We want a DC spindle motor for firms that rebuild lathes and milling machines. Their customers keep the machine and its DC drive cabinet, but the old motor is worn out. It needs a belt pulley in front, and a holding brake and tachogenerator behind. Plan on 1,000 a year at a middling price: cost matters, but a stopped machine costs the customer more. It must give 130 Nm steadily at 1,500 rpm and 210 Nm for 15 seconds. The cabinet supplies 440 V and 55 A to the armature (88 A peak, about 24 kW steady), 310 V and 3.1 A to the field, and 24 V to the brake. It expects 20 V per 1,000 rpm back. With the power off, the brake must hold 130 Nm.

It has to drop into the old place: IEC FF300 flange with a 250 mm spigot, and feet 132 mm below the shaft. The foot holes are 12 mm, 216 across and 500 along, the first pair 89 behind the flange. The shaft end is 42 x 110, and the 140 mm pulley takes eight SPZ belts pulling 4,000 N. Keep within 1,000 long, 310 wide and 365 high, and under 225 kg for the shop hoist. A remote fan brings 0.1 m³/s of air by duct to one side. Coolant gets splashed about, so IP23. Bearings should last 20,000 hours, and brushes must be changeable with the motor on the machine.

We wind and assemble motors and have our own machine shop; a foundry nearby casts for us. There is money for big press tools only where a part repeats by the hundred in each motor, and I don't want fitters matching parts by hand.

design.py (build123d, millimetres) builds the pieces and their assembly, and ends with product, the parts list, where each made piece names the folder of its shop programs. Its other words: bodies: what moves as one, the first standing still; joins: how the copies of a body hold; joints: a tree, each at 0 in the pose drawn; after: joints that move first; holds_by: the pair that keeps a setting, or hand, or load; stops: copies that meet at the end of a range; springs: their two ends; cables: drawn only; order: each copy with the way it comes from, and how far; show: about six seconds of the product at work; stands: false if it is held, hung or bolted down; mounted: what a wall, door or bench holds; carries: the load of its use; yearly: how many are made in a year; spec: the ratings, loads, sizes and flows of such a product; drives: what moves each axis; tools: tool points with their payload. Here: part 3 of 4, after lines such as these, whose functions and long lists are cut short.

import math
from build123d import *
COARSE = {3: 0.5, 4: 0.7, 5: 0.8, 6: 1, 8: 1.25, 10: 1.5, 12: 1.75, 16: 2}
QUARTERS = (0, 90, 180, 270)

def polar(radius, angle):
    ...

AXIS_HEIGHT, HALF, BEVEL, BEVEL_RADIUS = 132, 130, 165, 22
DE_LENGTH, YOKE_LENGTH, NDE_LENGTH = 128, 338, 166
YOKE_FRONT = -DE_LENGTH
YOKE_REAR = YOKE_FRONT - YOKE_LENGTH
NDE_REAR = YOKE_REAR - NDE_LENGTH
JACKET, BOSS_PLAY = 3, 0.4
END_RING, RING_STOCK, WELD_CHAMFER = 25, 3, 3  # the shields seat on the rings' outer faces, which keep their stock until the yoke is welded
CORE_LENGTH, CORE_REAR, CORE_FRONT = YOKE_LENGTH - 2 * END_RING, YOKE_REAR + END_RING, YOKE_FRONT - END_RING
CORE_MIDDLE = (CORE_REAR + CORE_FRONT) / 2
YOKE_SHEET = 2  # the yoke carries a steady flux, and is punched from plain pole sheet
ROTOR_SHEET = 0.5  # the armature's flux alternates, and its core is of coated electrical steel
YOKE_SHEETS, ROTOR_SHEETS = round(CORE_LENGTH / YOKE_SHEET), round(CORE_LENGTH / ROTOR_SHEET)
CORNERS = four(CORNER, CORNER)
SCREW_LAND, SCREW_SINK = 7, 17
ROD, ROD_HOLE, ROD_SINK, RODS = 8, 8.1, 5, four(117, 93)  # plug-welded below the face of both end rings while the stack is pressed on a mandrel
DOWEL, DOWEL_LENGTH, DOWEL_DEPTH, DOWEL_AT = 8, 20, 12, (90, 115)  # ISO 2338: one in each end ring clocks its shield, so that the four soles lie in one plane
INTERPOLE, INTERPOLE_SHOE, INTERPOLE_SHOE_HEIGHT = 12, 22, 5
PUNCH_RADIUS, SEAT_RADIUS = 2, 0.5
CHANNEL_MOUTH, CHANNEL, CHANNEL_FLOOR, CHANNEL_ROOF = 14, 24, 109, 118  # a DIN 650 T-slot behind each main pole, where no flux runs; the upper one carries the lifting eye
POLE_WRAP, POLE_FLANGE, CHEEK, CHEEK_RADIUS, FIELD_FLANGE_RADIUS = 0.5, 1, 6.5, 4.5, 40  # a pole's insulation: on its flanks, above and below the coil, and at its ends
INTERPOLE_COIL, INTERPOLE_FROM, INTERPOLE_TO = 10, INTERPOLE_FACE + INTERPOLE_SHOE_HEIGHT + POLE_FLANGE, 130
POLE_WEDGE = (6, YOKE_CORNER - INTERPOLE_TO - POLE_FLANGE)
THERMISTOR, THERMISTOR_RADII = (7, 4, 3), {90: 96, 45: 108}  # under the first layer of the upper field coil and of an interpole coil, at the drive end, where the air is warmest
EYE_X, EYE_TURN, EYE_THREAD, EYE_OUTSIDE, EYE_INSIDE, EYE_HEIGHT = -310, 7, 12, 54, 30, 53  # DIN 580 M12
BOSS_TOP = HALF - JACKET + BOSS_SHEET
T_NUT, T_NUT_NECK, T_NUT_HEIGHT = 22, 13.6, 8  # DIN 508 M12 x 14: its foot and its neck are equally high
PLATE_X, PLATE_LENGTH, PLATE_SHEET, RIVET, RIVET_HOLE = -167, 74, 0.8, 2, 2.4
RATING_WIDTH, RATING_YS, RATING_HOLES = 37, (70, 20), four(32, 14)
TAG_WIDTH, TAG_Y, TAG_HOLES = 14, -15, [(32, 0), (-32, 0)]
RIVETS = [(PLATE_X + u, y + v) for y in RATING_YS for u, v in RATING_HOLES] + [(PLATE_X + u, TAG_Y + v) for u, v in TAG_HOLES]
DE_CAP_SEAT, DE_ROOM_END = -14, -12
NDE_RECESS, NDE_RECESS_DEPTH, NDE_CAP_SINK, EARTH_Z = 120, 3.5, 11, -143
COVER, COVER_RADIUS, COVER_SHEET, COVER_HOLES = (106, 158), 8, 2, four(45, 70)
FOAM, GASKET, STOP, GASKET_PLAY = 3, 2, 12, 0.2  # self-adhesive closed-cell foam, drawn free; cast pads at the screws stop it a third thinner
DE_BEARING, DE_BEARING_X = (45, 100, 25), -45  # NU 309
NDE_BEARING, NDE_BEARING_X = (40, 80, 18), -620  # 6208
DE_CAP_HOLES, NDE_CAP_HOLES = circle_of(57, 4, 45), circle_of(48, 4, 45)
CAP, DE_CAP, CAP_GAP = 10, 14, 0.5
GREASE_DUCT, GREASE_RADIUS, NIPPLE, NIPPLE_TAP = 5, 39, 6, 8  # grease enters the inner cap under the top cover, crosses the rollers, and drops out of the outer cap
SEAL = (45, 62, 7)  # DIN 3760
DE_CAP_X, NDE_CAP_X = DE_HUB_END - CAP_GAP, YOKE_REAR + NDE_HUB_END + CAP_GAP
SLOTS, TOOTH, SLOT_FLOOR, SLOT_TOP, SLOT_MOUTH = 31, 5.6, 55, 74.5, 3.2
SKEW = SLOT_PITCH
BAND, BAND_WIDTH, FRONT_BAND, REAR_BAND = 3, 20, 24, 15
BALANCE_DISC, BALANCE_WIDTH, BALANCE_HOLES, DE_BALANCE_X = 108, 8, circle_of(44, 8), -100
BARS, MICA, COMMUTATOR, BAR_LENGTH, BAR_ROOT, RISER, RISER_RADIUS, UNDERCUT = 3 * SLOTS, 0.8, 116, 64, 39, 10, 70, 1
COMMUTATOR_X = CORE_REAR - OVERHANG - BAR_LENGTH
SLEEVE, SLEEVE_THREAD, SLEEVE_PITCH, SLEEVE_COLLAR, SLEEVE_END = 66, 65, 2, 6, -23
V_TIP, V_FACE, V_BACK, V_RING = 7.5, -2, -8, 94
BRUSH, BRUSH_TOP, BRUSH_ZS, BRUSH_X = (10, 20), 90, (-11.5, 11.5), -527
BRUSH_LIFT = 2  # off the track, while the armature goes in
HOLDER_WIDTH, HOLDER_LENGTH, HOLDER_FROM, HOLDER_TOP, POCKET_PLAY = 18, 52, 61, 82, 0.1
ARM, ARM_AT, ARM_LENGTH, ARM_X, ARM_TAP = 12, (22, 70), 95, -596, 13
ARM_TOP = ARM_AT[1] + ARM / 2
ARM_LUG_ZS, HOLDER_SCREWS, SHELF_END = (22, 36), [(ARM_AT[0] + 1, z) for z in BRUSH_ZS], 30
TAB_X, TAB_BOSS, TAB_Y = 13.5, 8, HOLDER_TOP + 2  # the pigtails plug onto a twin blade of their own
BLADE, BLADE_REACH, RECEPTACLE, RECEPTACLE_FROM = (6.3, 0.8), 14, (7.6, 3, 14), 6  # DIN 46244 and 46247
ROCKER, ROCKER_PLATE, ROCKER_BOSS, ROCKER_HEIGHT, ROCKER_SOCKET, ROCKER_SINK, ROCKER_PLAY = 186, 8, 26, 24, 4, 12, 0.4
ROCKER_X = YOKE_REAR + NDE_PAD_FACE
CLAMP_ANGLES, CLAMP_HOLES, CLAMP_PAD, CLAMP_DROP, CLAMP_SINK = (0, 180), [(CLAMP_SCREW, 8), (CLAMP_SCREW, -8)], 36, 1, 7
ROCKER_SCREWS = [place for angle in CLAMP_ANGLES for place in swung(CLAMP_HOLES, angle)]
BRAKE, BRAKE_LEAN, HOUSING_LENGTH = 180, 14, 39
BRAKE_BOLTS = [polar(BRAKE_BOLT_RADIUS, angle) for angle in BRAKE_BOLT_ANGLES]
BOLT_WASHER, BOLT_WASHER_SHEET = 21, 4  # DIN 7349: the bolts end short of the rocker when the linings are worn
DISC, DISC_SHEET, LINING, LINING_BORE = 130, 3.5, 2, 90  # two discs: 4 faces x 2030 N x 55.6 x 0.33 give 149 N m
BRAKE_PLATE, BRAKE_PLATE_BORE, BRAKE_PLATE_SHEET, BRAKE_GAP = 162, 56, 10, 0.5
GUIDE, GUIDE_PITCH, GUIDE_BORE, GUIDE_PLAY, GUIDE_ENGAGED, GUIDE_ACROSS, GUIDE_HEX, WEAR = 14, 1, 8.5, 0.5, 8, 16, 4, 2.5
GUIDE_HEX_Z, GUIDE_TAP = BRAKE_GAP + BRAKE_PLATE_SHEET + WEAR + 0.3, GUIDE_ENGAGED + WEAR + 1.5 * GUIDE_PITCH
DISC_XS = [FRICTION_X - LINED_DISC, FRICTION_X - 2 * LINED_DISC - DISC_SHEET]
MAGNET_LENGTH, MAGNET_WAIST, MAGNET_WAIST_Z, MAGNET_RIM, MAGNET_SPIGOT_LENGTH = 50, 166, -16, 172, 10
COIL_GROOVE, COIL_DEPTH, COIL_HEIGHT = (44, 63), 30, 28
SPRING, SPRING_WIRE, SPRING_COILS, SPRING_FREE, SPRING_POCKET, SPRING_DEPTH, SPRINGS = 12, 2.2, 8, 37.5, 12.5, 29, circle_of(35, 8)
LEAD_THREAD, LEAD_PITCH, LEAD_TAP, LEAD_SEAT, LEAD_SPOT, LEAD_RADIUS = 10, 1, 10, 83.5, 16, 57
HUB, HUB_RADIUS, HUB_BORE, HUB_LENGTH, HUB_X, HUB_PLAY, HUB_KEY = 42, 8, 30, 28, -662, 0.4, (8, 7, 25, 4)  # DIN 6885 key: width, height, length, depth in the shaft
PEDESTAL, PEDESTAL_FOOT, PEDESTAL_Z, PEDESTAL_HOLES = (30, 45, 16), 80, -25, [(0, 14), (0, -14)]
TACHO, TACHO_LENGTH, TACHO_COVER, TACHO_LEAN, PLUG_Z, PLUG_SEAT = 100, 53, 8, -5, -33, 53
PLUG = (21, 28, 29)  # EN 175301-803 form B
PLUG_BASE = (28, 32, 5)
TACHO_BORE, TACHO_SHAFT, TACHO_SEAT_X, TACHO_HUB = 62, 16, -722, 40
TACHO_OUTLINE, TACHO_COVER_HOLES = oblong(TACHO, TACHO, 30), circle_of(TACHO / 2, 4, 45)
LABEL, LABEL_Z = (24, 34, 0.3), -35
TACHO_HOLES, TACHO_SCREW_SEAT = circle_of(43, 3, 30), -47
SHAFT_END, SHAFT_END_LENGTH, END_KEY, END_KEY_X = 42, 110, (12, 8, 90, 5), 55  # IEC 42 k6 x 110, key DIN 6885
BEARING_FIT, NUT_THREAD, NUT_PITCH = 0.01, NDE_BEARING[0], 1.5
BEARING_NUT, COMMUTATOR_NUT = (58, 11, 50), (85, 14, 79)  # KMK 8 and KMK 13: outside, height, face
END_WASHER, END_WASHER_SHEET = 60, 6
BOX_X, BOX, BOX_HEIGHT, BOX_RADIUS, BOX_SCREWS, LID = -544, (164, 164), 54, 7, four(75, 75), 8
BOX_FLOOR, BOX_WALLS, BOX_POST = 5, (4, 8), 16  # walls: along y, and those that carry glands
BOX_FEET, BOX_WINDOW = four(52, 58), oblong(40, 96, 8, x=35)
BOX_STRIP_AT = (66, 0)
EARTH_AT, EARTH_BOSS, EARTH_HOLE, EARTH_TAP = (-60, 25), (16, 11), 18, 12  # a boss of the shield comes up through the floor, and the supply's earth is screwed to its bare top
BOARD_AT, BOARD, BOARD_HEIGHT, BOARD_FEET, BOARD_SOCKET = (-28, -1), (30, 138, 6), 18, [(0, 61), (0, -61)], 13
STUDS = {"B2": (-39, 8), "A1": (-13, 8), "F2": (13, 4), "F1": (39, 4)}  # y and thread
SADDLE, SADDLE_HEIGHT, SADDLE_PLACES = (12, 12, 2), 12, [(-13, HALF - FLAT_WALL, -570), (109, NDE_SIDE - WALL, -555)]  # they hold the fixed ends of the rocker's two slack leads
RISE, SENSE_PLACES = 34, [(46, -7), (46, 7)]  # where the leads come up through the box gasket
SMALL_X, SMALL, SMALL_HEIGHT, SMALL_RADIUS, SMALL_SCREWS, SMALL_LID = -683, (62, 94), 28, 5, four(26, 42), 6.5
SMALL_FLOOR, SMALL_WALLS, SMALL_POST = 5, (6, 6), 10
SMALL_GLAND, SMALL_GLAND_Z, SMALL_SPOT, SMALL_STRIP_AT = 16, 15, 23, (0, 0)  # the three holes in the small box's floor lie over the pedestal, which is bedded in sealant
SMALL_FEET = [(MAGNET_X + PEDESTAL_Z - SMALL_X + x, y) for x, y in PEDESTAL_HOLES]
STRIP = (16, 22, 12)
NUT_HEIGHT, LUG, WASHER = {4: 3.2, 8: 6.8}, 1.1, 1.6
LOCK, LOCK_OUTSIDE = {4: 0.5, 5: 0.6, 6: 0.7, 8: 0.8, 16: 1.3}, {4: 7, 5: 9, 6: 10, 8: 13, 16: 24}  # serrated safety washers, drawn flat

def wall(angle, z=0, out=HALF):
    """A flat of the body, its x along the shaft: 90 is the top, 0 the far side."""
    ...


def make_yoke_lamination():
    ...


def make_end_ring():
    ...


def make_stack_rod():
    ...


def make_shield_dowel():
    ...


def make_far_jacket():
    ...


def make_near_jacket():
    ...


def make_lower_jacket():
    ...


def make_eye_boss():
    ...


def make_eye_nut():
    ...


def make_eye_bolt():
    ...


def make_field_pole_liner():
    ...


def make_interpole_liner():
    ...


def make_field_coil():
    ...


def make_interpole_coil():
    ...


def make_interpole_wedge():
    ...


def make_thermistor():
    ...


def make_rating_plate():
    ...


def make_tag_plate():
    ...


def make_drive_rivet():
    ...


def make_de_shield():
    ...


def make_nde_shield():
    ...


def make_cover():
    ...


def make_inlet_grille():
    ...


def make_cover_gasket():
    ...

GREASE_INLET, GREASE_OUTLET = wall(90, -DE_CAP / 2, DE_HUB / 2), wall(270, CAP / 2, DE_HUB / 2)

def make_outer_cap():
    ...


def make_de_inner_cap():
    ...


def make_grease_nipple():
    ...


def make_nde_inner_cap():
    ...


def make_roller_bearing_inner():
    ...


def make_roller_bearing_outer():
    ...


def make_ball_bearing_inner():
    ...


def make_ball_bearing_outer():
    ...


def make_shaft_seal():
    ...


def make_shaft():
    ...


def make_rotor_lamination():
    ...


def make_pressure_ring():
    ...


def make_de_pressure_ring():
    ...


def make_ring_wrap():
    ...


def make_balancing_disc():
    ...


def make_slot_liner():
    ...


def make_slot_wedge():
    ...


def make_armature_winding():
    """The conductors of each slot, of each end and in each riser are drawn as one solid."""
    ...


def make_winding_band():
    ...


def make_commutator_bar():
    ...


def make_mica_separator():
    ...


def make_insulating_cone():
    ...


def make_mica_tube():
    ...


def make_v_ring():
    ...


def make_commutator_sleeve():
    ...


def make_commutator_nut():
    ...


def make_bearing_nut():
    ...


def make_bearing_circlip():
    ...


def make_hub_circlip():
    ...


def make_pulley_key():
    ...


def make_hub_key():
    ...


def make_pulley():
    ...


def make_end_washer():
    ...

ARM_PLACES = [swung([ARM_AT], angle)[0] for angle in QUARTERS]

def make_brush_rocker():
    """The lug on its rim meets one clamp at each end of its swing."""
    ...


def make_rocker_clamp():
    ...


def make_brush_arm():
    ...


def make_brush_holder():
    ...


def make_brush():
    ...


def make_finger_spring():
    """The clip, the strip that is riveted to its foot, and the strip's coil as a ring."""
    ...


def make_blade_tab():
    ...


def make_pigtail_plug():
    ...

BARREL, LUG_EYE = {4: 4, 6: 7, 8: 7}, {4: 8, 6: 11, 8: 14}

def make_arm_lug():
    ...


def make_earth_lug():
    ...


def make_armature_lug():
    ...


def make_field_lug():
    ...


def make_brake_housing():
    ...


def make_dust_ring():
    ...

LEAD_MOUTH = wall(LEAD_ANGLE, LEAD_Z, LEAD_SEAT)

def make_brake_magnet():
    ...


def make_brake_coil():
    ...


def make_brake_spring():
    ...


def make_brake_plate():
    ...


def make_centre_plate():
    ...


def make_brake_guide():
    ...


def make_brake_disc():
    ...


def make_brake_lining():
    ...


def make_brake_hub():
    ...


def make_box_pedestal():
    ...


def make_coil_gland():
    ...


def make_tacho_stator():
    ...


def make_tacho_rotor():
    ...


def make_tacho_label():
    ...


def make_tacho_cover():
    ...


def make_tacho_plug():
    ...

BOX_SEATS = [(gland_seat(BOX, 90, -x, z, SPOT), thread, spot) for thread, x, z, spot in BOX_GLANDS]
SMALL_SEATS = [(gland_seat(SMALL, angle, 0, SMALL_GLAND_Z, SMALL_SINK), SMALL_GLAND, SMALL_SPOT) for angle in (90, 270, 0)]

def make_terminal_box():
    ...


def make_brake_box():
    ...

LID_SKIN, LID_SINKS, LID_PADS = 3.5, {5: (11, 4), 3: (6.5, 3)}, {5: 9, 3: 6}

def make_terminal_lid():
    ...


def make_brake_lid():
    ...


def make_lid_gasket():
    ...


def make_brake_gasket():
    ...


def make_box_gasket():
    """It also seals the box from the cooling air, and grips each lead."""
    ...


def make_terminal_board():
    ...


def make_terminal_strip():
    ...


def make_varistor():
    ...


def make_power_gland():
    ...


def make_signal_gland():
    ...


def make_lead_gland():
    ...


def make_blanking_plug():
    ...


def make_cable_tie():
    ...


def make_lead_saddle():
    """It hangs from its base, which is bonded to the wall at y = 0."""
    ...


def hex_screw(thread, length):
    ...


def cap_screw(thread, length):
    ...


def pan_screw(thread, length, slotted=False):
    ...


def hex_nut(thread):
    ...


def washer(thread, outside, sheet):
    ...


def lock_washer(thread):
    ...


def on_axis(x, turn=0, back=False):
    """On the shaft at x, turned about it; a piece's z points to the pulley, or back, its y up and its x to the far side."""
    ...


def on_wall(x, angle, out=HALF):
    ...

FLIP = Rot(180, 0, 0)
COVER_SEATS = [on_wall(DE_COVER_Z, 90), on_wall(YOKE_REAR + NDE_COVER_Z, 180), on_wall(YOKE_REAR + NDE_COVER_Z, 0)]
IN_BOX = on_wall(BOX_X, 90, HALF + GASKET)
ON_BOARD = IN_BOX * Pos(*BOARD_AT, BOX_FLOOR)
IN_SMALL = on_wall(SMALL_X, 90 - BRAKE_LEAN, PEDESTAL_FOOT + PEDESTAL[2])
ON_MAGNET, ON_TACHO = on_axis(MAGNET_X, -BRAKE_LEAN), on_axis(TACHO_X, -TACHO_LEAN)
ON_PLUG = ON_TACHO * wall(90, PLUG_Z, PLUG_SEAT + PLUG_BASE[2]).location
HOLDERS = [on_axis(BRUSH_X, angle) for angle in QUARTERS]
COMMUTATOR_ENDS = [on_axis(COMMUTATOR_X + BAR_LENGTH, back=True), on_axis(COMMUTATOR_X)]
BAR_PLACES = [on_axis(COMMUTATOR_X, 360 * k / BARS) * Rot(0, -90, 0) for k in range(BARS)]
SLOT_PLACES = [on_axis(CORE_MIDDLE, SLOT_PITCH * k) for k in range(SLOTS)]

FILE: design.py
ARM_LUGS = [on_axis(ARM_X + ARM_LUG_ZS[hole], angle) * wall(90, out=ARM_TOP).location * Pos(0, ARM_AT[0]) * Rot(0, 0, way)
            for angle, hole, way in ((0, 0, -90), (180, 0, 90), (90, 0, -90), (270, 0, 90), (0, 1, 90), (270, 1, 90))]
TABS = [place * wall(90, out=TAB_Y).location * Pos(0, TAB_X) for place in HOLDERS]
STUD_PLACES = {thread: [ON_BOARD * Pos(0, y, BOARD_HEIGHT) for y, size in STUDS.values() if size == thread] for thread in (8, 4)}
LUG_PLACES = {thread: [place * Pos(0, 0, NUT_HEIGHT[thread] + LUG * k) * Rot(0, 0, 180 * k) for k in (0, 1) for place in STUD_PLACES[thread]] for thread in (8, 4)}  # the motor's, then the supply's
EARTH_LUG = IN_BOX * Pos(*EARTH_AT, EARTH_BOSS[1]) * Rot(0, 0, 100)
THERMISTORS = [on_axis(CORE_FRONT + CHEEK - THERMISTOR[2], angle) * Pos(radius, 0) for angle, radius in THERMISTOR_RADII.items()]
POLES, INTERPOLES = ([on_wall(CORE_MIDDLE, first - angle, 0) for angle in QUARTERS] for first in (90, 45))
YOKE_ENDS, CORE_ENDS = [on_axis(CORE_REAR, back=True), on_axis(CORE_FRONT)], [on_axis(CORE_FRONT, SKEW / 2), on_axis(CORE_REAR, -SKEW / 2, back=True)]
SADDLES = [on_axis(0) * Pos(*place) for place in SADDLE_PLACES]
TIES = [IN_SMALL * Plane((0, -71, SMALL_GLAND_Z), x_dir=(-1, 0, 0), z_dir=(0, -1, 0)).location, on_axis(0) * Plane((-42, 93, -713), x_dir=(0, -1, 0), z_dir=(0.75, 0, 0.65)).location]

if __name__ == "__main__":
    yoke_lamination, rotor_lamination, end_ring, lower_jacket = make_yoke_lamination(), make_rotor_lamination(), make_end_ring(), make_lower_jacket()
    field_coil, interpole_coil, thermistor, rating_plate, drive_rivet = make_field_coil(), make_interpole_coil(), make_thermistor(), make_rating_plate(), make_drive_rivet()
    cover, cover_gasket, balancing_disc = make_cover(), make_cover_gasket(), make_balancing_disc()
    liner, wedge, band, bar, mica, cone, v_ring = make_slot_liner(), make_slot_wedge(), make_winding_band(), make_commutator_bar(), make_mica_separator(), make_insulating_cone(), make_v_ring()
    arm, holder, brush, finger, arm_lug = make_brush_arm(), make_brush_holder(), make_brush(), make_finger_spring(), make_arm_lug()
    rod, dowel, field_liner, interpole_liner, pole_wedge = make_stack_rod(), make_shield_dowel(), make_field_pole_liner(), make_interpole_liner(), make_interpole_wedge()
    wrap, clamp, tab, plug, disc, tie = make_ring_wrap(), make_rocker_clamp(), make_blade_tab(), make_pigtail_plug(), make_brake_disc(), make_cable_tie()
    saddle = make_lead_saddle()
    lining, spring, guide, strip, signal_gland = make_brake_lining(), make_brake_spring(), make_brake_guide(), make_terminal_strip(), make_signal_gland()
    armature_lug, field_lug, armature_stud, field_stud, armature_nut, field_nut = make_armature_lug(), make_field_lug(), hex_screw(8, 25), hex_screw(4, 20), hex_nut(8), hex_nut(4)
    shield_screw, cover_screw, de_cap_screw, nde_cap_screw, short_screw, m6_screw = cap_screw(10, 25), hex_screw(6, 16), cap_screw(6, 55), cap_screw(6, 30), hex_screw(6, 10), cap_screw(6, 20)
    box_screw, holder_screw, lid_screw, pedestal_screw, brake_bolt, tacho_screw = cap_screw(6, 16), pan_screw(5, 16), pan_screw(5, 16), cap_screw(5, 30), hex_screw(8, 100), cap_screw(4, 55)
    small_screw, strip_screw, board_screw, tab_screw, rocker_screw, m8_washer = pan_screw(3, 12), pan_screw(3, 16), pan_screw(3, 22), pan_screw(4, 8), cap_screw(6, 25), washer(8, BOLT_WASHER, BOLT_WASHER_SHEET)
    lock = {size: lock_washer(size) for size in LOCK}
    box_seats = [IN_BOX * Pos(x, y, BOX_FLOOR) for x, y in BOX_FEET]
    tab_seats = [place * Pos(0, 0, BLADE[1]) for place in TABS]
    arm_seats = [on_axis(ROCKER_X + ROCKER_SINK) * Pos(x, y) * FLIP for x, y in ARM_PLACES]
    holder_seats = [place * wall(90, z, HOLDER_TOP).location * Pos(0, x) for place in HOLDERS for x, z in HOLDER_SCREWS]
    lug_seats = [place * Pos(0, 0, LUG) for place in ARM_LUGS]
    rocker_seats = [on_axis(NDE_REAR + CLAMP_SINK) * Pos(x, y) * FLIP for x, y in ROCKER_SCREWS]
    earth_seats = [EARTH_LUG * Pos(0, 0, LUG), on_wall(YOKE_REAR + EARTH_Z, 0, HALF + WASHER)]
    pulley_seat = on_axis(SHAFT_END_LENGTH + END_WASHER_SHEET)
    strip_seats = [IN_BOX * Pos(*BOX_STRIP_AT, BOX_FLOOR), IN_SMALL * Pos(*SMALL_STRIP_AT, SMALL_FLOOR) * Rot(0, 0, 90)]
    bolt_seats = [ON_MAGNET * Pos(x, y, -MAGNET_LENGTH) * FLIP for x, y in BRAKE_BOLTS]
    assembly = Compound(children=[
        on_axis(0) * make_de_shield(),  # DE shield-1
        on_axis(YOKE_REAR) * make_nde_shield(),  # NDE shield-1
        *[place * end_ring for place in YOKE_ENDS],  # End ring
        *[on_axis(CORE_REAR + YOKE_SHEET * k) * yoke_lamination for k in range(YOKE_SHEETS)],  # Yoke lamination
        *[on_axis(YOKE_REAR) * Pos(x, y) * rod for x, y in RODS],  # Stack rod
        *[place * Pos(*DOWEL_AT, END_RING - DOWEL_DEPTH) * dowel for place in YOKE_ENDS],  # Shield dowel
        on_axis(YOKE_REAR) * make_far_jacket(),  # Far jacket-1
        on_axis(YOKE_REAR) * make_near_jacket(),  # Near jacket-1
        *[on_axis(YOKE_REAR, angle) * lower_jacket for angle in (180, 270)],  # Lower jacket
        on_wall(EYE_X, 90, CHANNEL_ROOF) * make_eye_nut(),  # Eye nut-1
        on_wall(EYE_X, 90, HALF - JACKET) * make_eye_boss(),  # Eye boss-1
        on_wall(EYE_X, 90, BOSS_TOP) * Rot(0, 0, EYE_TURN) * make_eye_bolt(),  # Eye bolt-1
        *[place * field_liner for place in POLES],  # Field pole liner
        *[place * field_coil for place in POLES],  # Field coil
        *[place * interpole_liner for place in INTERPOLES],  # Interpole liner
        *[place * interpole_coil for place in INTERPOLES],  # Interpole coil

        *[place * Pos(0, side * ((INTERPOLE + POLE_WEDGE[0]) / 2 + SEAT_RADIUS), INTERPOLE_TO + POLE_FLANGE) * pole_wedge for place in INTERPOLES for side in (1, -1)],  # Interpole wedge
        *[place * thermistor for place in THERMISTORS],  # Thermistor
        *[on_wall(PLATE_X, 90) * Pos(0, y) * rating_plate for y in RATING_YS],  # Rating plate
        on_wall(PLATE_X, 90) * Pos(0, TAG_Y) * make_tag_plate(),  # Tag plate-1
        *[on_wall(x, 90) * Pos(0, y, PLATE_SHEET) * drive_rivet for x, y in RIVETS],  # Drive rivet
        *[place * Pos(x, y, SCREW_LAND) * shield_screw for place in (on_axis(YOKE_REAR, back=True), on_axis(YOKE_FRONT)) for x, y in CORNERS],  # Shield screw
        *[place * cover_gasket for place in COVER_SEATS],  # Cover gasket
        *[place * Pos(0, 0, GASKET) * cover for place in COVER_SEATS[:2]],  # Cover
        COVER_SEATS[2] * Pos(0, 0, GASKET) * make_inlet_grille(),  # Inlet grille-1
        *[place * Pos(x, y, GASKET + COVER_SHEET) * cover_screw for place in COVER_SEATS for x, y in COVER_HOLES],  # Cover screw
        on_axis(DE_CAP_SEAT) * make_outer_cap(),  # Outer cap-1
        on_axis(DE_CAP_SEAT + CAP - SEAL[2]) * make_shaft_seal(),  # Shaft seal-1
        on_axis(DE_CAP_X) * make_de_inner_cap(),  # DE inner cap-1
        on_axis(DE_CAP_X) * GREASE_INLET.location * make_grease_nipple(),  # Grease nipple-1
        on_axis(NDE_CAP_X, back=True) * make_nde_inner_cap(),  # NDE inner cap-1
        *[on_axis(DE_CAP_SEAT + CAP) * Pos(x, y) * de_cap_screw for x, y in DE_CAP_HOLES],  # DE cap screw
        *[on_axis(NDE_BEARING_X, back=True) * Pos(x, y) * nde_cap_screw for x, y in NDE_CAP_HOLES],  # NDE cap screw
        on_axis(DE_BEARING_X) * make_roller_bearing_inner(),  # Roller bearing inner-1
        on_axis(DE_BEARING_X) * make_roller_bearing_outer(),  # Roller bearing outer-1
        on_axis(NDE_BEARING_X) * make_ball_bearing_inner(),  # Ball bearing inner-1
        on_axis(NDE_BEARING_X) * make_ball_bearing_outer(),  # Ball bearing outer-1
        on_axis(0) * make_shaft(),  # Shaft-1
        on_axis(DE_BEARING_X + DE_BEARING[2]) * make_bearing_circlip(),  # Bearing circlip-1
        on_axis(NDE_BEARING_X, back=True) * make_bearing_nut(),  # Bearing nut-1
        *[on_axis(CORE_FRONT - ROTOR_SHEET * (k + 1), SKEW * (0.5 - (k + 0.5) / ROTOR_SHEETS)) * rotor_lamination for k in range(ROTOR_SHEETS)],  # Rotor lamination
        CORE_ENDS[0] * make_de_pressure_ring(),  # DE pressure ring-1
        CORE_ENDS[1] * make_pressure_ring(),  # Pressure ring-1
        *[place * wrap for place in CORE_ENDS],  # Ring wrap
        *[on_axis(x) * balancing_disc for x in (DE_BALANCE_X, COMMUTATOR_X + SLEEVE_END - BALANCE_WIDTH)],  # Balancing disc
        *[place * liner for place in SLOT_PLACES],  # Slot liner
        on_axis(CORE_MIDDLE) * make_armature_winding(),  # Armature winding-1
        *[place * wedge for place in SLOT_PLACES],  # Slot wedge
        *[place * band for place in (on_axis(CORE_FRONT + FRONT_BAND), on_axis(CORE_REAR - REAR_BAND, back=True))],  # Winding band
        on_axis(COMMUTATOR_X) * make_commutator_sleeve(),  # Commutator sleeve-1
        on_axis(COMMUTATOR_X) * make_mica_tube(),  # Mica tube-1
        *[place * v_ring for place in COMMUTATOR_ENDS],  # V-ring
        *[place * cone for place in COMMUTATOR_ENDS],  # Insulating cone
        *[place * Pos(0, 0, MICA / 2) * bar for place in BAR_PLACES],  # Commutator bar
        *[place * Pos(0, 0, -MICA / 2) * mica for place in BAR_PLACES],  # Mica separator
        on_axis(COMMUTATOR_X + V_BACK, back=True) * make_commutator_nut(),  # Commutator nut-1
        on_wall(END_KEY_X, 90, SHAFT_END / 2 - END_KEY[3]) * make_pulley_key(),  # Pulley key-1
        on_axis(0, 90) * make_pulley(),  # Pulley-1
        on_axis(SHAFT_END_LENGTH) * make_end_washer(),  # End washer-1
        pulley_seat * lock[16],  # Lock washer M16-1
        pulley_seat * Pos(0, 0, LOCK[16]) * hex_screw(16, 35),  # Pulley screw-1
        on_axis(ROCKER_X) * make_brush_rocker(),  # Brush rocker-1
        *[on_axis(ROCKER_X, angle) * clamp for angle in CLAMP_ANGLES],  # Rocker clamp
        *[on_axis(ARM_X, angle) * Pos(*ARM_AT) * arm for angle in QUARTERS],  # Brush arm
        *[place * Pos(0, 0, LOCK[6]) * m6_screw for place in arm_seats],  # Arm screw
        *[place * holder for place in HOLDERS],  # Brush holder
        *[place * lock[5] for place in holder_seats],  # Lock washer M5
        *[place * Pos(0, 0, LOCK[5]) * holder_screw for place in holder_seats],  # Holder screw
        *[place * Pos(0, 0, z) * brush for place in HOLDERS for z in BRUSH_ZS],  # Brush
        *[place * Pos(0, 0, z) * finger for place in HOLDERS for z in BRUSH_ZS],  # Finger spring
        *[place * tab for place in TABS],  # Blade tab
        *[place * Pos(0, 0, LOCK[4]) * tab_screw for place in tab_seats],  # Tab screw
        *[place * Rot(0, 0, angle) * plug for place in TABS for angle in (180, 0)],  # Pigtail plug
        *[place * arm_lug for place in ARM_LUGS],  # Arm lug
        *[place * saddle for place in SADDLES],  # Lead saddle
        *[place * Pos(0, 0, LOCK[6]) * short_screw for place in lug_seats],  # Lug screw
        earth_seats[1] * Pos(0, 0, -WASHER) * washer(6, 12, WASHER),  # Washer M6-1
        *[place * lock[6] for place in arm_seats + lug_seats + rocker_seats + earth_seats + box_seats],  # Lock washer M6
        *[place * Pos(0, 0, LOCK[6]) * rocker_screw for place in rocker_seats],  # Rocker screw
        *[place * Pos(0, 0, LOCK[6]) * short_screw for place in earth_seats],  # Earth screw
        IN_BOX * Pos(0, 0, -GASKET) * make_box_gasket(),  # Box gasket-1
        IN_BOX * make_terminal_box(),  # Terminal box-1
        *[place * Pos(0, 0, LOCK[6]) * box_screw for place in box_seats],  # Box screw
        ON_BOARD * make_terminal_board(),  # Terminal board-1
        *[ON_BOARD * Pos(x, y, BOARD_HEIGHT) * board_screw for x, y in BOARD_FEET],  # Board screw
        *[place * Pos(0, 0, BOARD_SOCKET - BOARD_HEIGHT) * FLIP * armature_stud for place in STUD_PLACES[8]],  # Armature stud
        *[place * Pos(0, 0, BOARD_SOCKET - BOARD_HEIGHT) * FLIP * field_stud for place in STUD_PLACES[4]],  # Field stud
        *[place * Pos(0, 0, z) * armature_nut for z in (0, NUT_HEIGHT[8] + 2 * LUG + LOCK[8]) for place in STUD_PLACES[8]],  # Armature nut
        *[place * Pos(0, 0, z) * field_nut for z in (0, NUT_HEIGHT[4] + 2 * LUG + LOCK[4]) for place in STUD_PLACES[4]],  # Field nut
        *[place * Pos(0, 0, NUT_HEIGHT[8] + 2 * LUG) * lock[8] for place in STUD_PLACES[8]],  # Lock washer M8
        *[place * lock[4] for place in [stud * Pos(0, 0, NUT_HEIGHT[4] + 2 * LUG) for stud in STUD_PLACES[4]] + tab_seats],  # Lock washer M4
        *[place * armature_lug for place in LUG_PLACES[8]],  # Armature lug
        *[place * field_lug for place in LUG_PLACES[4]],  # Field lug
        EARTH_LUG * make_earth_lug(),  # Earth lug-1
        ON_BOARD * Pos(-4, (STUDS["F1"][0] + STUDS["F2"][0]) / 2, BOARD_HEIGHT) * make_varistor(),  # Varistor-1
        *[place * strip for place in strip_seats],  # Terminal strip
        *[place * Pos(0, 0, STRIP[2]) * strip_screw for place in strip_seats],  # Strip screw
        IN_BOX * BOX_SEATS[0][0].location * make_power_gland(),  # Power gland-1
        *[place * signal_gland for place in (IN_BOX * BOX_SEATS[1][0].location, IN_SMALL * SMALL_SEATS[0][0].location)],  # Signal gland
        IN_BOX * Pos(0, 0, BOX_HEIGHT) * make_lid_gasket(),  # Lid gasket-1
        IN_BOX * Pos(0, 0, BOX_HEIGHT + GASKET) * make_terminal_lid(),  # Terminal lid-1
        *[IN_BOX * Pos(x, y, BOX_HEIGHT + GASKET + LID - LID_SINKS[5][1]) * lid_screw for x, y in BOX_SCREWS],  # Lid screw
        on_axis(NDE_REAR, -BRAKE_LEAN) * make_brake_housing(),  # Brake housing-1
        on_axis(NDE_REAR) * make_dust_ring(),  # Dust ring-1
        on_wall(HUB_X + HUB_LENGTH / 2, 90, HUB_BORE / 2 - HUB_KEY[3]) * make_hub_key(),  # Hub key-1
        on_axis(HUB_X, 90) * make_brake_hub(),  # Brake hub-1
        on_axis(HUB_X, back=True) * make_hub_circlip(),  # Hub circlip-1
        *[on_axis(x + LINING) * disc for x in DISC_XS],  # Brake disc
        *[on_axis(x + z) * lining for x in DISC_XS for z in (LINING + DISC_SHEET, 0)],  # Brake lining
        on_axis(DISC_XS[0] - DISC_SHEET, -BRAKE_LEAN) * make_centre_plate(),  # Centre plate-1
        ON_MAGNET * Pos(0, 0, BRAKE_GAP) * make_brake_plate(),  # Brake plate-1
        *[ON_MAGNET * Pos(x, y) * guide for x, y in BRAKE_BOLTS],  # Brake guide
        ON_MAGNET * make_brake_magnet(),  # Brake magnet-1
        ON_MAGNET * Pos(0, 0, -COIL_DEPTH) * make_brake_coil(),  # Brake coil-1
        *[ON_MAGNET * Pos(x, y, -SPRING_DEPTH) * spring for x, y in SPRINGS],  # Brake spring
        *[place * m8_washer for place in bolt_seats],  # Washer M8
        *[place * Pos(0, 0, BOLT_WASHER_SHEET) * brake_bolt for place in bolt_seats],  # Brake bolt
        ON_MAGNET * LEAD_MOUTH.location * make_coil_gland(),  # Coil gland-1
        ON_MAGNET * wall(90, PEDESTAL_Z, PEDESTAL_FOOT).location * make_box_pedestal(),  # Box pedestal-1
        IN_SMALL * make_brake_box(),  # Brake box-1
        *[IN_SMALL * Pos(x, y, SMALL_FLOOR) * pedestal_screw for x, y in SMALL_FEET],  # Pedestal screw
        IN_SMALL * SMALL_SEATS[1][0].location * make_lead_gland(),  # Lead gland-1
        *[place * tie for place in TIES],  # Cable tie
        IN_SMALL * SMALL_SEATS[2][0].location * make_blanking_plug(),  # Blanking plug-1
        IN_SMALL * Pos(0, 0, SMALL_HEIGHT) * make_brake_gasket(),  # Brake gasket-1
        IN_SMALL * Pos(0, 0, SMALL_HEIGHT + GASKET) * make_brake_lid(),  # Brake lid-1
        *[IN_SMALL * Pos(x, y, SMALL_HEIGHT + GASKET + SMALL_LID - LID_SINKS[3][1]) * small_screw for x, y in SMALL_SCREWS],  # Brake lid screw
        ON_TACHO * make_tacho_stator(),  # Tacho stator-1
        on_axis(TACHO_SEAT_X) * make_tacho_rotor(),  # Tacho rotor-1
        ON_TACHO * wall(180, LABEL_Z, TACHO / 2).location * make_tacho_label(),  # Tacho label-1
        *[ON_TACHO * Pos(x, y, TACHO_SCREW_SEAT) * FLIP * tacho_screw for x, y in TACHO_HOLES],  # Tacho screw
        on_axis(TACHO_SEAT_X - TACHO_HUB - 3, back=True) * cap_screw(6, 16),  # Tacho centre screw-1
        ON_TACHO * Pos(0, 0, -TACHO_LENGTH) * make_tacho_cover(),  # Tacho cover-1
        *[ON_TACHO * Pos(x, y, -TACHO_COVER - TACHO_LENGTH) * FLIP * strip_screw for x, y in TACHO_COVER_HOLES],  # Tacho cover screw
        ON_PLUG * make_tacho_plug(),  # Tacho plug-1
        ON_PLUG * Pos(0, 0, PLUG[2] - 2) * Rot(0, 0, 30) * pan_screw(3, 35, slotted=True),  # Plug screw-1
    ])


def named(name, count, first=1):
    return [f"{name}-{k}" for k in range(first, first + count)]


def made(name, material, finish, **more):
    return {name: {"folder": name.lower().replace(" ", "_").replace("-", "_"), "material": material, "finish": finish, **more}}


def unit(name, what, material, finish, grams=None, **more):
    return {name: {"bought": what, "material": material, "finish": finish, **({"grams": grams} if grams else {}), **more}}


def thread(male, d, pitch, start, end):
    return {"male": male, "d": d, "pitch": pitch, "from": list(start), "to": list(end)}


def put(copies, way, travel):
    return {"put": [copies] if isinstance(copies, str) else copies, "from": list(way), "travel": travel}


def wound(copies, how="wound"):
    return {"put": [copies] if isinstance(copies, str) else copies, "in_place": how}


def point(place, x=0, y=0, z=0):
    return [round(v, 2) for v in (place * Pos(x, y, z)).position]


def way(place, x=0, y=0, z=1):
    return [round(v, 4) for v in (place * Pos(x, y, z)).position - place.position]


PAINT, ZINC = "#262932 paint", "zinc steel"
FRONT, REAR, TOP, NEAR, FAR = (1, 0, 0), (-1, 0, 0), (0, 0, 1), (0, -1, 0), (0, 1, 0)
TACHO_UNIT = "hollow-shaft DC tachogenerator, bore 16, 20 V at 1000 rpm"
POLE_PAPER, PAPER = "aramid paper tape, class F: wound to 0.5 mm round the pole and two glass laminate end cheeks, between flanges of 1 mm", "#e8dfc0 plastic"

pieces = {
    **made("DE shield", "cast iron", PAINT), **made("NDE shield", "cast iron", PAINT),
    **made("End ring", "mild steel S235", PAINT), **made("Yoke lamination", "steel DC01", "steel"),
    **made("Far jacket", "mild steel S235", PAINT), **made("Near jacket", "mild steel S235", PAINT), **made("Lower jacket", "mild steel S235", PAINT),
    **made("Stack rod", "mild steel S235", "steel"), **made("Eye boss", "mild steel S235", PAINT),
    **unit("Eye nut", "T-slot nut DIN 508 M12 x 14", "steel", "blackened steel", threads=[thread(False, EYE_THREAD, COARSE[EYE_THREAD], (0, 0, T_NUT_HEIGHT), (0, 0, -T_NUT_HEIGHT))]),
    **unit("Eye bolt", "eye bolt DIN 580 M12", "steel", PAINT, threads=[thread(True, EYE_THREAD, COARSE[EYE_THREAD], (0, 0, 0), (0, 0, -20.5))]),
    **unit("Field pole liner", POLE_PAPER, "card", PAPER, 75), **unit("Interpole liner", POLE_PAPER, "card", PAPER, 40),  # aramid paper
    **unit("Interpole wedge", "glass laminate strip 6 x 5, cut to length", "plastic", "#b9a05a plastic", 16),
    **unit("Field coil", "enamelled copper wire 0.75 mm, class F: 600 turns wound on the pole's liner and taped", "copper", "#c9a24a plastic", 1900),
    **unit("Interpole coil", "enamelled copper flat wire 2 x 4 mm, class F: 38 turns wound on the pole's liner", "copper", "copper", 1650),
    **unit("Thermistor", "PTC thermistor 150 C, DIN 44081, with two leads", "plastic", "black plastic"),
    **made("Rating plate", "aluminium 5052-H32", "aluminium"), **made("Tag plate", "aluminium 5052-H32", "aluminium"),
    **unit("Drive rivet", "grooved drive stud ISO 8746 2 x 3", "steel", ZINC),
    **made("Cover gasket", "foam", "black rubber"), **made("Cover", "steel DC01", PAINT), **made("Inlet grille", "steel DC01", PAINT),
    **unit("Grease nipple", "grease nipple DIN 71412 A M6 x 1", "steel", ZINC, threads=[thread(True, NIPPLE, COARSE[NIPPLE], (0, 0, 0), (0, 0, -5.5))]),
    **made("Outer cap", "cast iron", PAINT), **made("DE inner cap", "cast iron", "cast iron"), **made("NDE inner cap", "cast iron", "cast iron"),
    **unit("Shaft seal", "shaft seal DIN 3760 45 x 62 x 7", "rubber FKM", "black rubber", 15),
    **unit("Roller bearing inner", "cylindrical roller bearing NU 309, 45 x 100 x 25", "steel", "steel", 220),
    **unit("Roller bearing outer", "cylindrical roller bearing NU 309, 45 x 100 x 25", "steel", "steel", 680),
    **unit("Ball bearing inner", "deep groove ball bearing 6208-2RS C3, 40 x 80 x 18", "steel", "steel", 100),
    **unit("Ball bearing outer", "deep groove ball bearing 6208-2RS C3, 40 x 80 x 18", "steel", "steel", 270),
    **made("Shaft", "steel C45", "steel"),
    **unit("Bearing circlip", "circlip DIN 471 45 x 1.75", "spring steel", "blackened steel", flexible=True),
    **unit("Hub circlip", "circlip DIN 471 30 x 1.5", "spring steel", "blackened steel", flexible=True),
    **unit("Bearing nut", "self-locking shaft nut KMK 8, M40 x 1.5", "steel", "steel", threads=[thread(False, NUT_THREAD, NUT_PITCH, (0, 0, 0), (0, 0, BEARING_NUT[1]))]),
    **unit("Commutator nut", "self-locking shaft nut KMK 13, M65 x 2", "steel", "steel", threads=[thread(False, SLEEVE_THREAD, SLEEVE_PITCH, (0, 0, 0), (0, 0, COMMUTATOR_NUT[1]))]),
    **made("Rotor lamination", "electrical steel M400-50A", "steel"), **made("DE pressure ring", "steel C45", "steel"), **made("Pressure ring", "steel C45", "steel"), **made("Balancing disc", "steel C45", "steel"),
    **unit("Slot liner", "aramid slot paper 0.3 mm, creased and cut to length", "card", PAPER, 3),  # aramid paper
    **unit("Slot wedge", "glass laminate slot wedge 9 x 2.3, cut to length", "plastic", "#b9a05a plastic", 11),
    **unit("Armature winding", "enamelled copper wire 2.12 mm, class F: wave winding of 93 coils of 3, 2 and 3 turns, for 440 V 55 A", "copper", "copper", 7200),
    **unit("Ring wrap", "glass-mica tape, class F, wound to 1 mm and cured", "mica", "#b9a05a plastic", 23),
    **unit("Winding band", "resin-glass banding tape 20 mm", "plastic", "#3f7f80 plastic", 50),
    **made("Commutator sleeve", "steel C45", "steel"), **made("V-ring", "steel C45", "steel"), **made("Commutator bar", "copper", "copper"),
    **unit("Insulating cone", "moulded micanite commutator V-ring, 30 degrees, 98 across", "mica", "#6b4423 plastic", 38),
    **unit("Mica tube", "micanite tube 66 x 68, cut to length", "mica", "#6b4423 plastic", 30),
    **unit("Mica separator", "commutator segment micanite 0.8 mm, IEC 60371-3-1, punched", "mica", "#4a3b2a plastic", 2),
    **unit("Pulley key", "parallel key DIN 6885 A 12 x 8 x 90", "steel", "steel"), **unit("Hub key", "parallel key DIN 6885 A 8 x 7 x 25", "steel", "steel"),
    **made("Pulley", "cast iron", "#8a8d7c paint"), **made("End washer", "mild steel S235", ZINC),
    **made("Brush rocker", "bakelite", "#3a2a20 plastic"), **made("Rocker clamp", "mild steel S235", ZINC), **made("Brush arm", "brass C360", "brass"), **made("Brush holder", "phosphor bronze", "bronze"),
    **unit("Brush", "electrographite brush 10 x 20 x 32 with pigtail, 20 A", "graphite", "#2b2b2b plastic", 12),
    **unit("Finger spring", "constant-force brush spring with clip, 4.5 N, for a brush of 10 x 20", "stainless spring steel 301", "steel", flexible=True),
    **unit("Blade tab", "twin blade tab DIN 46244 6.3 x 0.8, eye M4, 25 A", "brass", "tin"),
    **unit("Pigtail plug", "blade receptacle DIN 46247 6.3, 25 A, crimped to the brush's pigtail", "phosphor bronze", "tin", 1),
    **unit("Arm lug", "cable lug DIN 46234 6-10", "copper", "tin"), **unit("Armature lug", "cable lug DIN 46234 8-10", "copper", "tin"), **unit("Field lug", "cable lug DIN 46234 4-2.5", "copper", "tin"),
    **unit("Earth lug", "cable lug DIN 46234 6-10", "copper", "tin"), **unit("Lead saddle", "cable tie on a stand-off saddle for bonding, polyamide", "PA6", "black plastic", 1),
    **made("Box gasket", "foam", "black rubber"), **made("Terminal box", "aluminium A356", PAINT), **made("Terminal board", "bakelite", "#3a2a20 plastic"),
    **made("Lid gasket", "foam", "black rubber"), **made("Terminal lid", "aluminium A356", "#2e3440 paint"),
    **unit("Varistor", "varistor S14K460, 615 V DC", "plastic", "blue plastic", 4), **unit("Terminal strip", "terminal block, 2 poles, 2.5 mm2, 24 A", "PA6", "white plastic", 8),
    **unit("Power gland", "cable gland M32 x 1.5, nickel-plated brass", "brass", "nickel", 110, threads=[thread(True, 32, 1.5, (0, 0, 0), (0, 0, -8))]),
    **unit("Signal gland", "cable gland M16 x 1.5, polyamide", "PA6", "#d5d8d8 plastic", 7, threads=[thread(True, 16, 1.5, (0, 0, 0), (0, 0, -8))]),
    **unit("Lead gland", "cable gland M16 x 1.5 with conical nose, polyamide", "PA6", "black plastic", 5, threads=[thread(True, 16, 1.5, (0, 0, 0), (0, 0, -8))]),
    **unit("Blanking plug", "blanking plug M16 x 1.5, polyamide", "PA6", "black plastic", 3, threads=[thread(True, 16, 1.5, (0, 0, 0), (0, 0, -7))]),
    **made("Brake housing", "cast iron", PAINT), **made("Brake hub", "steel C45", "steel"), **made("Brake disc", "mild steel S235", "steel"),
    **unit("Brake lining", "friction lining ring 130 x 90 x 2, ground", "friction lining", "#5a4a38 plastic", 26),
    **made("Centre plate", "mild steel S235", "steel"), **made("Dust ring", "rubber EPDM", "#262932 rubber"), **unit("Cable tie", "cable tie 4 x 100, polyamide", "PA6", "black plastic", 0.3),
    **made("Brake plate", "mild steel S235", "steel"),
    **made("Brake guide", "free-cutting steel 11SMnPb30", "steel", threads=[thread(True, GUIDE, GUIDE_PITCH, (0, 0, WEAR), (0, 0, -GUIDE_ENGAGED))]),
    **made("Brake magnet", "mild steel S235", PAINT, threads=[thread(False, GUIDE, GUIDE_PITCH, (x, y, 0), (x, y, -GUIDE_TAP)) for x, y in BRAKE_BOLTS]),
    **unit("Brake coil", "enamelled copper wire 0.71 mm: 640 turns wound on a former and taped, 24 V 60 W", "copper", "copper", 850),
    **made("Brake spring", "spring steel", "steel"), **unit("Washer M8", "thick washer DIN 7349 M8, 8.4 x 21 x 4", "steel", ZINC),
    **unit("Coil gland", "cable bushing M10 x 1, polyamide", "PA6", "black plastic", 1, threads=[thread(True, LEAD_THREAD, LEAD_PITCH, (0, 0, 0), (0, 0, -7))]),
    **made("Box pedestal", "aluminium 6061-T6", PAINT), **made("Brake box", "aluminium A356", PAINT), **made("Brake gasket", "foam", "black rubber"), **made("Brake lid", "aluminium A356", PAINT),
    **unit("Tacho stator", TACHO_UNIT, "aluminium", PAINT, 900, threads=[
        *(thread(False, 3, COARSE[3], (x, y, -TACHO_LENGTH), (x, y, 10 - TACHO_LENGTH)) for x, y in TACHO_COVER_HOLES),
        thread(False, 3, COARSE[3], (0, PLUG_SEAT + PLUG_BASE[2], PLUG_Z), (0, PLUG_SEAT + PLUG_BASE[2] - 10, PLUG_Z))]),
    **unit("Tacho rotor", TACHO_UNIT, "steel", "copper", 450), **unit("Tacho label", TACHO_UNIT, "aluminium", "aluminium"),
    **unit("Tacho cover", "end cover supplied with the tachogenerator", "aluminium", "#6d6f72 paint"),
    **unit("Tacho plug", "cable socket EN 175301-803 form B, 2 poles and earth", "PA6", "#b9bcb6 plastic", 22),
    **unit("Plug screw", "slotted screw M3 x 35, supplied with the cable socket", "steel", ZINC, threads=[thread(True, 3, COARSE[3], (0, 0, 0), (0, 0, -35))]),
    # Screws on lock washers go in dry, and those of the terminal box bite through its paint to bond it to the shield; the other screws get locking adhesive.
    **{f"Lock washer M{size}": {"bought": f"serrated safety washer S {size}", "material": "spring steel", "finish": ZINC} for size in LOCK},
    **{name: {"bought": size} for name, size in {
        "Shield screw": "ISO4762 M10x25", "Cover screw": "ISO4017 M6x16", "DE cap screw": "ISO4762 M6x55", "NDE cap screw": "ISO4762 M6x30", "Pulley screw": "ISO4017 M16x35",
        "Arm screw": "ISO4762 M6x20", "Holder screw": "ISO7045 M5x16", "Lug screw": "ISO4017 M6x10", "Washer M6": "ISO7089 M6",
        "Rocker screw": "ISO4762 M6x25", "Earth screw": "ISO4017 M6x10", "Box screw": "ISO4762 M6x16", "Board screw": "ISO7045 M3x22", "Strip screw": "ISO7045 M3x16",
        "Pedestal screw": "ISO4762 M5x30", "Tacho screw": "ISO4762 M4x55", "Tacho centre screw": "ISO4762 M6x16",
        "Tacho cover screw": "ISO7045 M3x16", "Tab screw": "ISO7045 M4x8", "Shield dowel": "ISO2338 8x20"}.items()},
    **{name: {"bought": size, "finish": "brass"} for name, size in {"Armature stud": "ISO4017 M8x25", "Field stud": "ISO4017 M4x20", "Armature nut": "ISO4032 M8", "Field nut": "ISO4032 M4"}.items()},
    **{name: {"bought": size, "finish": "blackened steel"} for name, size in {"Lid screw": "ISO7045 M5x16", "Brake lid screw": "ISO7045 M3x12", "Brake bolt": "ISO4017 M8x100"}.items()},
}

JACKETS = ["Far jacket-1", "Near jacket-1", *named("Lower jacket", 2)]
PRESSURE_RINGS = ["DE pressure ring-1", "Pressure ring-1"]
rotor = [
    "Shaft-1", "Roller bearing inner-1", "Ball bearing inner-1", "Bearing circlip-1", "Bearing nut-1", *named("Rotor lamination", ROTOR_SHEETS), *PRESSURE_RINGS, *named("Ring wrap", 2),
    *named("Balancing disc", 2), *named("Slot liner", SLOTS), *named("Slot wedge", SLOTS), "Armature winding-1", *named("Winding band", 2), "Commutator sleeve-1", "Mica tube-1",
    *named("V-ring", 2), *named("Insulating cone", 2), *named("Commutator bar", BARS), *named("Mica separator", BARS), "Commutator nut-1", "Pulley key-1", "Pulley-1",
    "End washer-1", "Lock washer M16-1", "Pulley screw-1", "Hub key-1", "Brake hub-1", "Hub circlip-1", *named("Brake disc", 2), *named("Brake lining", 4), "Tacho rotor-1", "Tacho centre screw-1"]
brushgear = [
    "Brush rocker-1", *named("Brush arm", 4), *named("Arm screw", 4), *named("Brush holder", 4), *named("Holder screw", 8), *named("Brush", 8), *named("Finger spring", 8),
    *named("Blade tab", 4), *named("Tab screw", 4), *named("Pigtail plug", 8), *named("Arm lug", 6), *named("Lug screw", 6),
    *named("Lock washer M4", 4, 3), *named("Lock washer M5", 8), *named("Lock washer M6", 10)]

joins = [
    *([quarter, end, "weld"] for quarter in JACKETS for end in named("End ring", 2)),  # TIG
    *([a, b, "weld"] for a, b in zip(JACKETS, JACKETS[1:] + JACKETS[:1])),
    *(["Eye boss-1", quarter, "weld"] for quarter in JACKETS[:2]),
    *([rod, end, "weld"] for rod in named("Stack rod", 4) for end in named("End ring", 2)),
    *([f"Shield dowel-{k}", f"End ring-{k}", "press"] for k in (1, 2)),
    *(join for liner, coil in (("Field pole liner", "Field coil"), ("Interpole liner", "Interpole coil")) for k in range(1, 5)
      for join in ([f"{liner}-{k}", "Yoke lamination-1", "glue"], [f"{coil}-{k}", f"{liner}-{k}", "tie"])),  # the wound stator is impregnated
    *([wedge, f"Interpole liner-{k // 2 + 1}", "glue"] for k, wedge in enumerate(named("Interpole wedge", 8))),
    ["Thermistor-1", "Field pole liner-1", "glue"], ["Thermistor-2", "Interpole liner-1", "glue"],
    ["Cover gasket-1", "DE shield-1", "glue"], *([gasket, "NDE shield-1", "glue"] for gasket in [*named("Cover gasket", 2, 2), "Box gasket-1"]),
    ["Lid gasket-1", "Terminal lid-1", "glue"], ["Brake gasket-1", "Brake lid-1", "glue"],
    ["Varistor-1", "Terminal board-1", "glue"],  # it hangs on its leads, and silicone steadies it
    *([rivet, JACKETS[y < 0], "press"] for rivet, (_, y) in zip(named("Drive rivet", len(RIVETS)), RIVETS)),
    *([piece, "Shaft-1", "press"] for piece in [*named("Rotor lamination", ROTOR_SHEETS), *PRESSURE_RINGS, *named("Balancing disc", 2), "Commutator sleeve-1", "Roller bearing inner-1", "Ball bearing inner-1"]),  # the laminations on a knurl; rings, discs and bearings go on warm
    *(join for k, piece in enumerate(PRESSURE_RINGS, 1) for join in ([f"Ring wrap-{k}", piece, "glue"], ["Armature winding-1", f"Ring wrap-{k}", "tie"])),
    *([piece, "Armature winding-1", "glue"] for piece in named("Slot liner", SLOTS) + named("Slot wedge", SLOTS) + named("Winding band", 2)),  # impregnating resin
    *([piece, "Armature winding-1", "weld"] for piece in named("Commutator bar", BARS)),  # TIG, on the top of each riser
    ["Shaft seal-1", "Outer cap-1", "press"], ["Brake coil-1", "Brake magnet-1", "glue"],
    ["Bearing circlip-1", "Shaft-1", "snap"], ["Hub circlip-1", "Shaft-1", "snap"],
    *(join for k in range(8) for join in ([f"Finger spring-{k + 1}", f"Brush holder-{k // 2 + 1}", "snap"], [f"Pigtail plug-{k + 1}", f"Blade tab-{k // 2 + 1}", "press"])),
    *([lining, f"Brake disc-{k // 2 + 1}", "glue"] for k, lining in enumerate(named("Brake lining", 4))),
    ["Dust ring-1", "Brake housing-1", "snap"], *([saddle, "NDE shield-1", "glue"] for saddle in named("Lead saddle", 2)),
]

SKEW_LEAD = {"lead": CORE_LENGTH * 360 / SKEW, "at": [CORE_MIDDLE, 0, AXIS_HEIGHT]}
stator_steps = [
    {"put": ["End ring-1"]},
    *(put(sheet, FRONT, 10) for sheet in named("Yoke lamination", YOKE_SHEETS)),
    put("Eye nut-1", FRONT, 180), put("End ring-2", FRONT, 10), put(named("Stack rod", 4), FRONT, YOKE_LENGTH),
    *(put(quarter, (0, *polar(1, 45 + angle)), 200) for quarter, angle in zip(JACKETS, QUARTERS)),
    put("Eye boss-1", TOP, 30), put("Eye bolt-1", TOP, 30),
    put("Shield dowel-1", REAR, 20), put("Shield dowel-2", FRONT, 20),
    wound(named("Field pole liner", 4)), wound(named("Interpole liner", 4)), put(named("Thermistor", 2), FRONT, 40),
    wound(named("Field coil", 4)), wound(named("Interpole coil", 4)), put(named("Interpole wedge", 8), FRONT, YOKE_LENGTH),
]
commutator_steps = [
    {"put": ["Commutator sleeve-1"]}, put("V-ring-1", REAR, 110), put("Mica tube-1", REAR, 100), put("Insulating cone-1", REAR, 110), put(named("Commutator bar", BARS), REAR, 100),
    put(named("Mica separator", BARS), REAR, 100), put("Insulating cone-2", REAR, 50), put("V-ring-2", REAR, 50), put("Commutator nut-1", REAR, 30),
]
armature_steps = [
    {"put": ["Shaft-1"]}, put("DE pressure ring-1", REAR, 700),
    *(put(sheet, REAR, 640) for sheet in named("Rotor lamination", ROTOR_SHEETS)),
    put("Pressure ring-1", REAR, 340), wound(named("Ring wrap", 2)),
    {**put(named("Slot liner", SLOTS), FRONT, 580), **SKEW_LEAD},
    {"group": "commutator", "steps": commutator_steps}, put("@commutator", REAR, 300),
    wound("Armature winding-1"),
    {**put(named("Slot wedge", SLOTS), FRONT, 580), **SKEW_LEAD},
    wound(named("Winding band", 2)),  # then the armature is impregnated, the track turned and the mica undercut
    put("Balancing disc-1", FRONT, 220), put("Balancing disc-2", REAR, 200), put("DE inner cap-1", FRONT, 180), put("Grease nipple-1", TOP, 20), put("NDE inner cap-1", REAR, 180),
    put(["Roller bearing inner-1", "Roller bearing outer-1"], FRONT, 170), put("Bearing circlip-1", FRONT, 140),
    put(["Ball bearing inner-1", "Ball bearing outer-1"], REAR, 170), put("Bearing nut-1", REAR, 150),
]
brushgear_steps = [{"put": ["Brush rocker-1"]}, put(named("Brush arm", 4), FRONT, 20), put(named("Lock washer M6", 4), REAR, 40), put(named("Arm screw", 4), REAR, 40)]
for k, place in enumerate(HOLDERS):
    out = way(place, 0, 1, 0)
    brushgear_steps += [put(f"Brush holder-{k + 1}", out, 50), put(named("Lock washer M5", 2, 2 * k + 1), out, 50), put(named("Holder screw", 2, 2 * k + 1), out, 50),
                        put(f"Blade tab-{k + 1}", out, 30), put(f"Lock washer M4-{k + 3}", out, 30), put(f"Tab screw-{k + 1}", out, 30)]
for k, place in enumerate(ARM_LUGS, 1):
    brushgear_steps += [put(f"Arm lug-{k}", way(place), 40), put(f"Lock washer M6-{k + 4}", way(place), 40), put(f"Lug screw-{k}", way(place), 40)]
# Brushes and springs go in on the bench, round a sleeve of rolled card. It holds them back while the armature slides in, and is then drawn out through a side window.
for k, place in enumerate(HOLDERS):
    out = way(place, 0, 1, 0)
    brushgear_steps += [put(named("Brush", 2, 2 * k + 1), out, 40), put(named("Finger spring", 2, 2 * k + 1), out, 40),
                        *({"put": [f"Pigtail plug-{2 * k + n}"], "path": [way(place, 0, 0, slide), way(place, 0, 30, 0)]} for n, slide in ((1, -9), (2, 9)))]
BRUSHES_LIFTED = {brush: way(HOLDERS[k // 2], 0, BRUSH_LIFT, 0) for k, brush in enumerate(named("Brush", 8))}
board_steps = [
    {"put": ["Terminal board-1"]}, put(named("Armature stud", 2) + named("Field stud", 2), (0, 0, -1), 45),
    put(named("Armature nut", 2) + named("Field nut", 2), TOP, 30), put("Varistor-1", TOP, 30),
]
SMALL_UP = way(IN_SMALL)
order = [
    *stator_steps,
    {"group": "brushgear", "steps": brushgear_steps},
    {"group": "commutator shield", "steps": [{"put": ["NDE shield-1"]}, put("@brushgear", FRONT, 170),
                                             *({"put": [f"Rocker clamp-{k}"], "path": [[52, 0, 0], [0, out, 0]]} for k, out in ((1, 60), (2, -60))),
                                             put(named("Lock washer M6", 4, 11), REAR, 20), put(named("Rocker screw", 4), REAR, 40),
                                             {"put": ["Lead saddle-1"], "path": [[0, 0, -8], [130, 0, 0]]}, {"put": ["Lead saddle-2"], "path": [[0, 0, -20], [0, 40, 0]]}]},
    put("@commutator shield", REAR, 30), put(named("Shield screw", 4), REAR, 200),
    {"group": "armature", "steps": armature_steps}, {**put("@armature", FRONT, 660), "aside": BRUSHES_LIFTED}, put(named("NDE cap screw", 4), REAR, 190),
    put("DE shield-1", FRONT, 260), put(named("Shield screw", 4, 5), FRONT, 270),
    {"group": "sealed cap", "steps": [{"put": ["Outer cap-1"]}, put("Shaft seal-1", FRONT, 15)]}, put("@sealed cap", FRONT, 140), put(named("DE cap screw", 4), FRONT, 180),
    put("Hub key-1", TOP, 140), put("Brake hub-1", REAR, 140), put("Hub circlip-1", REAR, 110), put("Brake housing-1", REAR, 140),
    *({"group": f"friction disc {k}", "steps": [{"put": [f"Brake disc-{k}"]}, put(f"Brake lining-{2 * k - 1}", FRONT, 10), put(f"Brake lining-{2 * k}", REAR, 10)]} for k in (1, 2)),
    put("@friction disc 1", REAR, 130), put("Centre plate-1", REAR, 130), put("@friction disc 2", REAR, 130),
    {"group": "magnet", "steps": [{"put": ["Brake magnet-1"]}, put("Brake coil-1", FRONT, 40), put(named("Brake spring", len(SPRINGS)), FRONT, 40),
                                  put("Brake plate-1", FRONT, 20), put(named("Brake guide", 3), FRONT, 30)]},
    put("@magnet", REAR, 130), put(named("Washer M8", 3), REAR, 60), put(named("Brake bolt", 3), REAR, 150),
    put("Dust ring-1", REAR, 130), put("Coil gland-1", way(ON_MAGNET * LEAD_MOUTH.location), 15),
    put("Box pedestal-1", SMALL_UP, 80), put("Brake box-1", SMALL_UP, 60), put(named("Pedestal screw", 2), SMALL_UP, 70),
    put("Terminal strip-2", SMALL_UP, 50), put("Strip screw-2", SMALL_UP, 50),
    put("Signal gland-2", way(IN_SMALL, 0, 1, 0), 70), put("Lead gland-1", way(IN_SMALL, 0, -1, 0), 110), {"put": ["Blanking plug-1"], "path": [[9, 0, 0], [0, 0, 60]]},
    wound(named("Cable tie", 2), "tied"), put("Brake gasket-1", SMALL_UP, 30), put("Brake lid-1", SMALL_UP, 30), put(named("Brake lid screw", 4), SMALL_UP, 30),
    put(["Tacho stator-1", "Tacho rotor-1", "Tacho label-1"], REAR, 60), put(named("Tacho screw", 3), REAR, 70), put("Tacho centre screw-1", REAR, 30),
    put("Tacho cover-1", REAR, 20), put(named("Tacho cover screw", 4), REAR, 20), put("Tacho plug-1", way(ON_PLUG), 90), put("Plug screw-1", way(ON_PLUG), 90),
    put("Box gasket-1", TOP, 30), put("Terminal box-1", TOP, 30), put(named("Lock washer M6", 4, 17), TOP, 80), put(named("Box screw", 4), TOP, 80),
    {"group": "board", "steps": board_steps}, put("@board", TOP, 70), put(named("Board screw", 2), TOP, 70),
    *(put(named("Armature lug", 2, first) + named("Field lug", 2, first), TOP, 50) for first in (1, 3)),
    put(named("Lock washer M8", 2) + named("Lock washer M4", 2), TOP, 50), put(named("Armature nut", 2, 3) + named("Field nut", 2, 3), TOP, 50),
    put("Terminal strip-1", TOP, 70), put("Strip screw-1", TOP, 70), put("Earth lug-1", TOP, 60), put("Lock washer M6-15", TOP, 60), put("Earth screw-1", TOP, 70),
    put("Washer M6-1", FAR, 20), put("Lock washer M6-16", FAR, 20), put("Earth screw-2", FAR, 20),
    put(["Power gland-1", "Signal gland-1"], FAR, 70), put("Lid gasket-1", TOP, 20), put("Terminal lid-1", TOP, 20), put(named("Lid screw", 4), TOP, 30),
    *(step for k, (sheet, out) in enumerate((("Cover-1", TOP), ("Cover-2", NEAR), ("Inlet grille-1", FAR)))
      for step in (put(f"Cover gasket-{k + 1}", out, 80), put(sheet, out, 80), put(named("Cover screw", 4, 4 * k + 1), out, 90))),
    put([*named("Rating plate", 2), "Tag plate-1"], TOP, 80), put(named("Drive rivet", len(RIVETS)), TOP, 80),
    put("Pulley key-1", TOP, 190), put("Pulley-1", FRONT, 120), put("End washer-1", FRONT, 20), put("Lock washer M16-1", FRONT, 20), put("Pulley screw-1", FRONT, 50),
]


def cable(d, finish, *stations, moving=0):
    """Stations are (place, point, direction), the last two in that place's coordinates; so many of the first move with the rocker."""
    return {"d": d, "finish": finish, "through": [["rocker" if k < moving else "frame", point(place, *at), way(place, *Vector(heading).normalized())] for k, (place, at, heading) in enumerate(stations)]}


def on_rocker(d, finish, *stations):
    return cable(d, finish, *stations, moving=len(stations))


MOTOR = on_axis(0)


def at(radius, angle, x, heading):
    """A station inside the motor; its heading is (outward, round the axis, along the shaft)."""
    return on_axis(x, angle), (radius, 0, 0), heading


def round_the_axis(radius, first, last, x):
    steps = math.ceil(abs(last - first) / 30)
    return [at(radius, first + (last - first) * k / steps, x, (0, math.copysign(1, last - first), 0)) for k in range(steps + 1)]


def lug_end(place, thread, way_out):
    return place, (thread + 14, 0, BARREL[thread] / 2 + 0.1), (way_out, 0, 0)


def rising(x, y):
    """Straight up through the box gasket."""
    return [(IN_BOX, (x, y, z), (0, 0, 1)) for z in (-GASKET - 3, BOX_FLOOR)]


def up_to(stud):
    """Through the floor of the terminal box, and over to a stud's lug."""
    y, thread = STUDS[stud]
    lug = ON_BOARD * Pos(0, y, BOARD_HEIGHT + NUT_HEIGHT[thread])
    return [*rising(RISE, BOARD_AT[1] + y), lug_end(lug, thread, -1)]
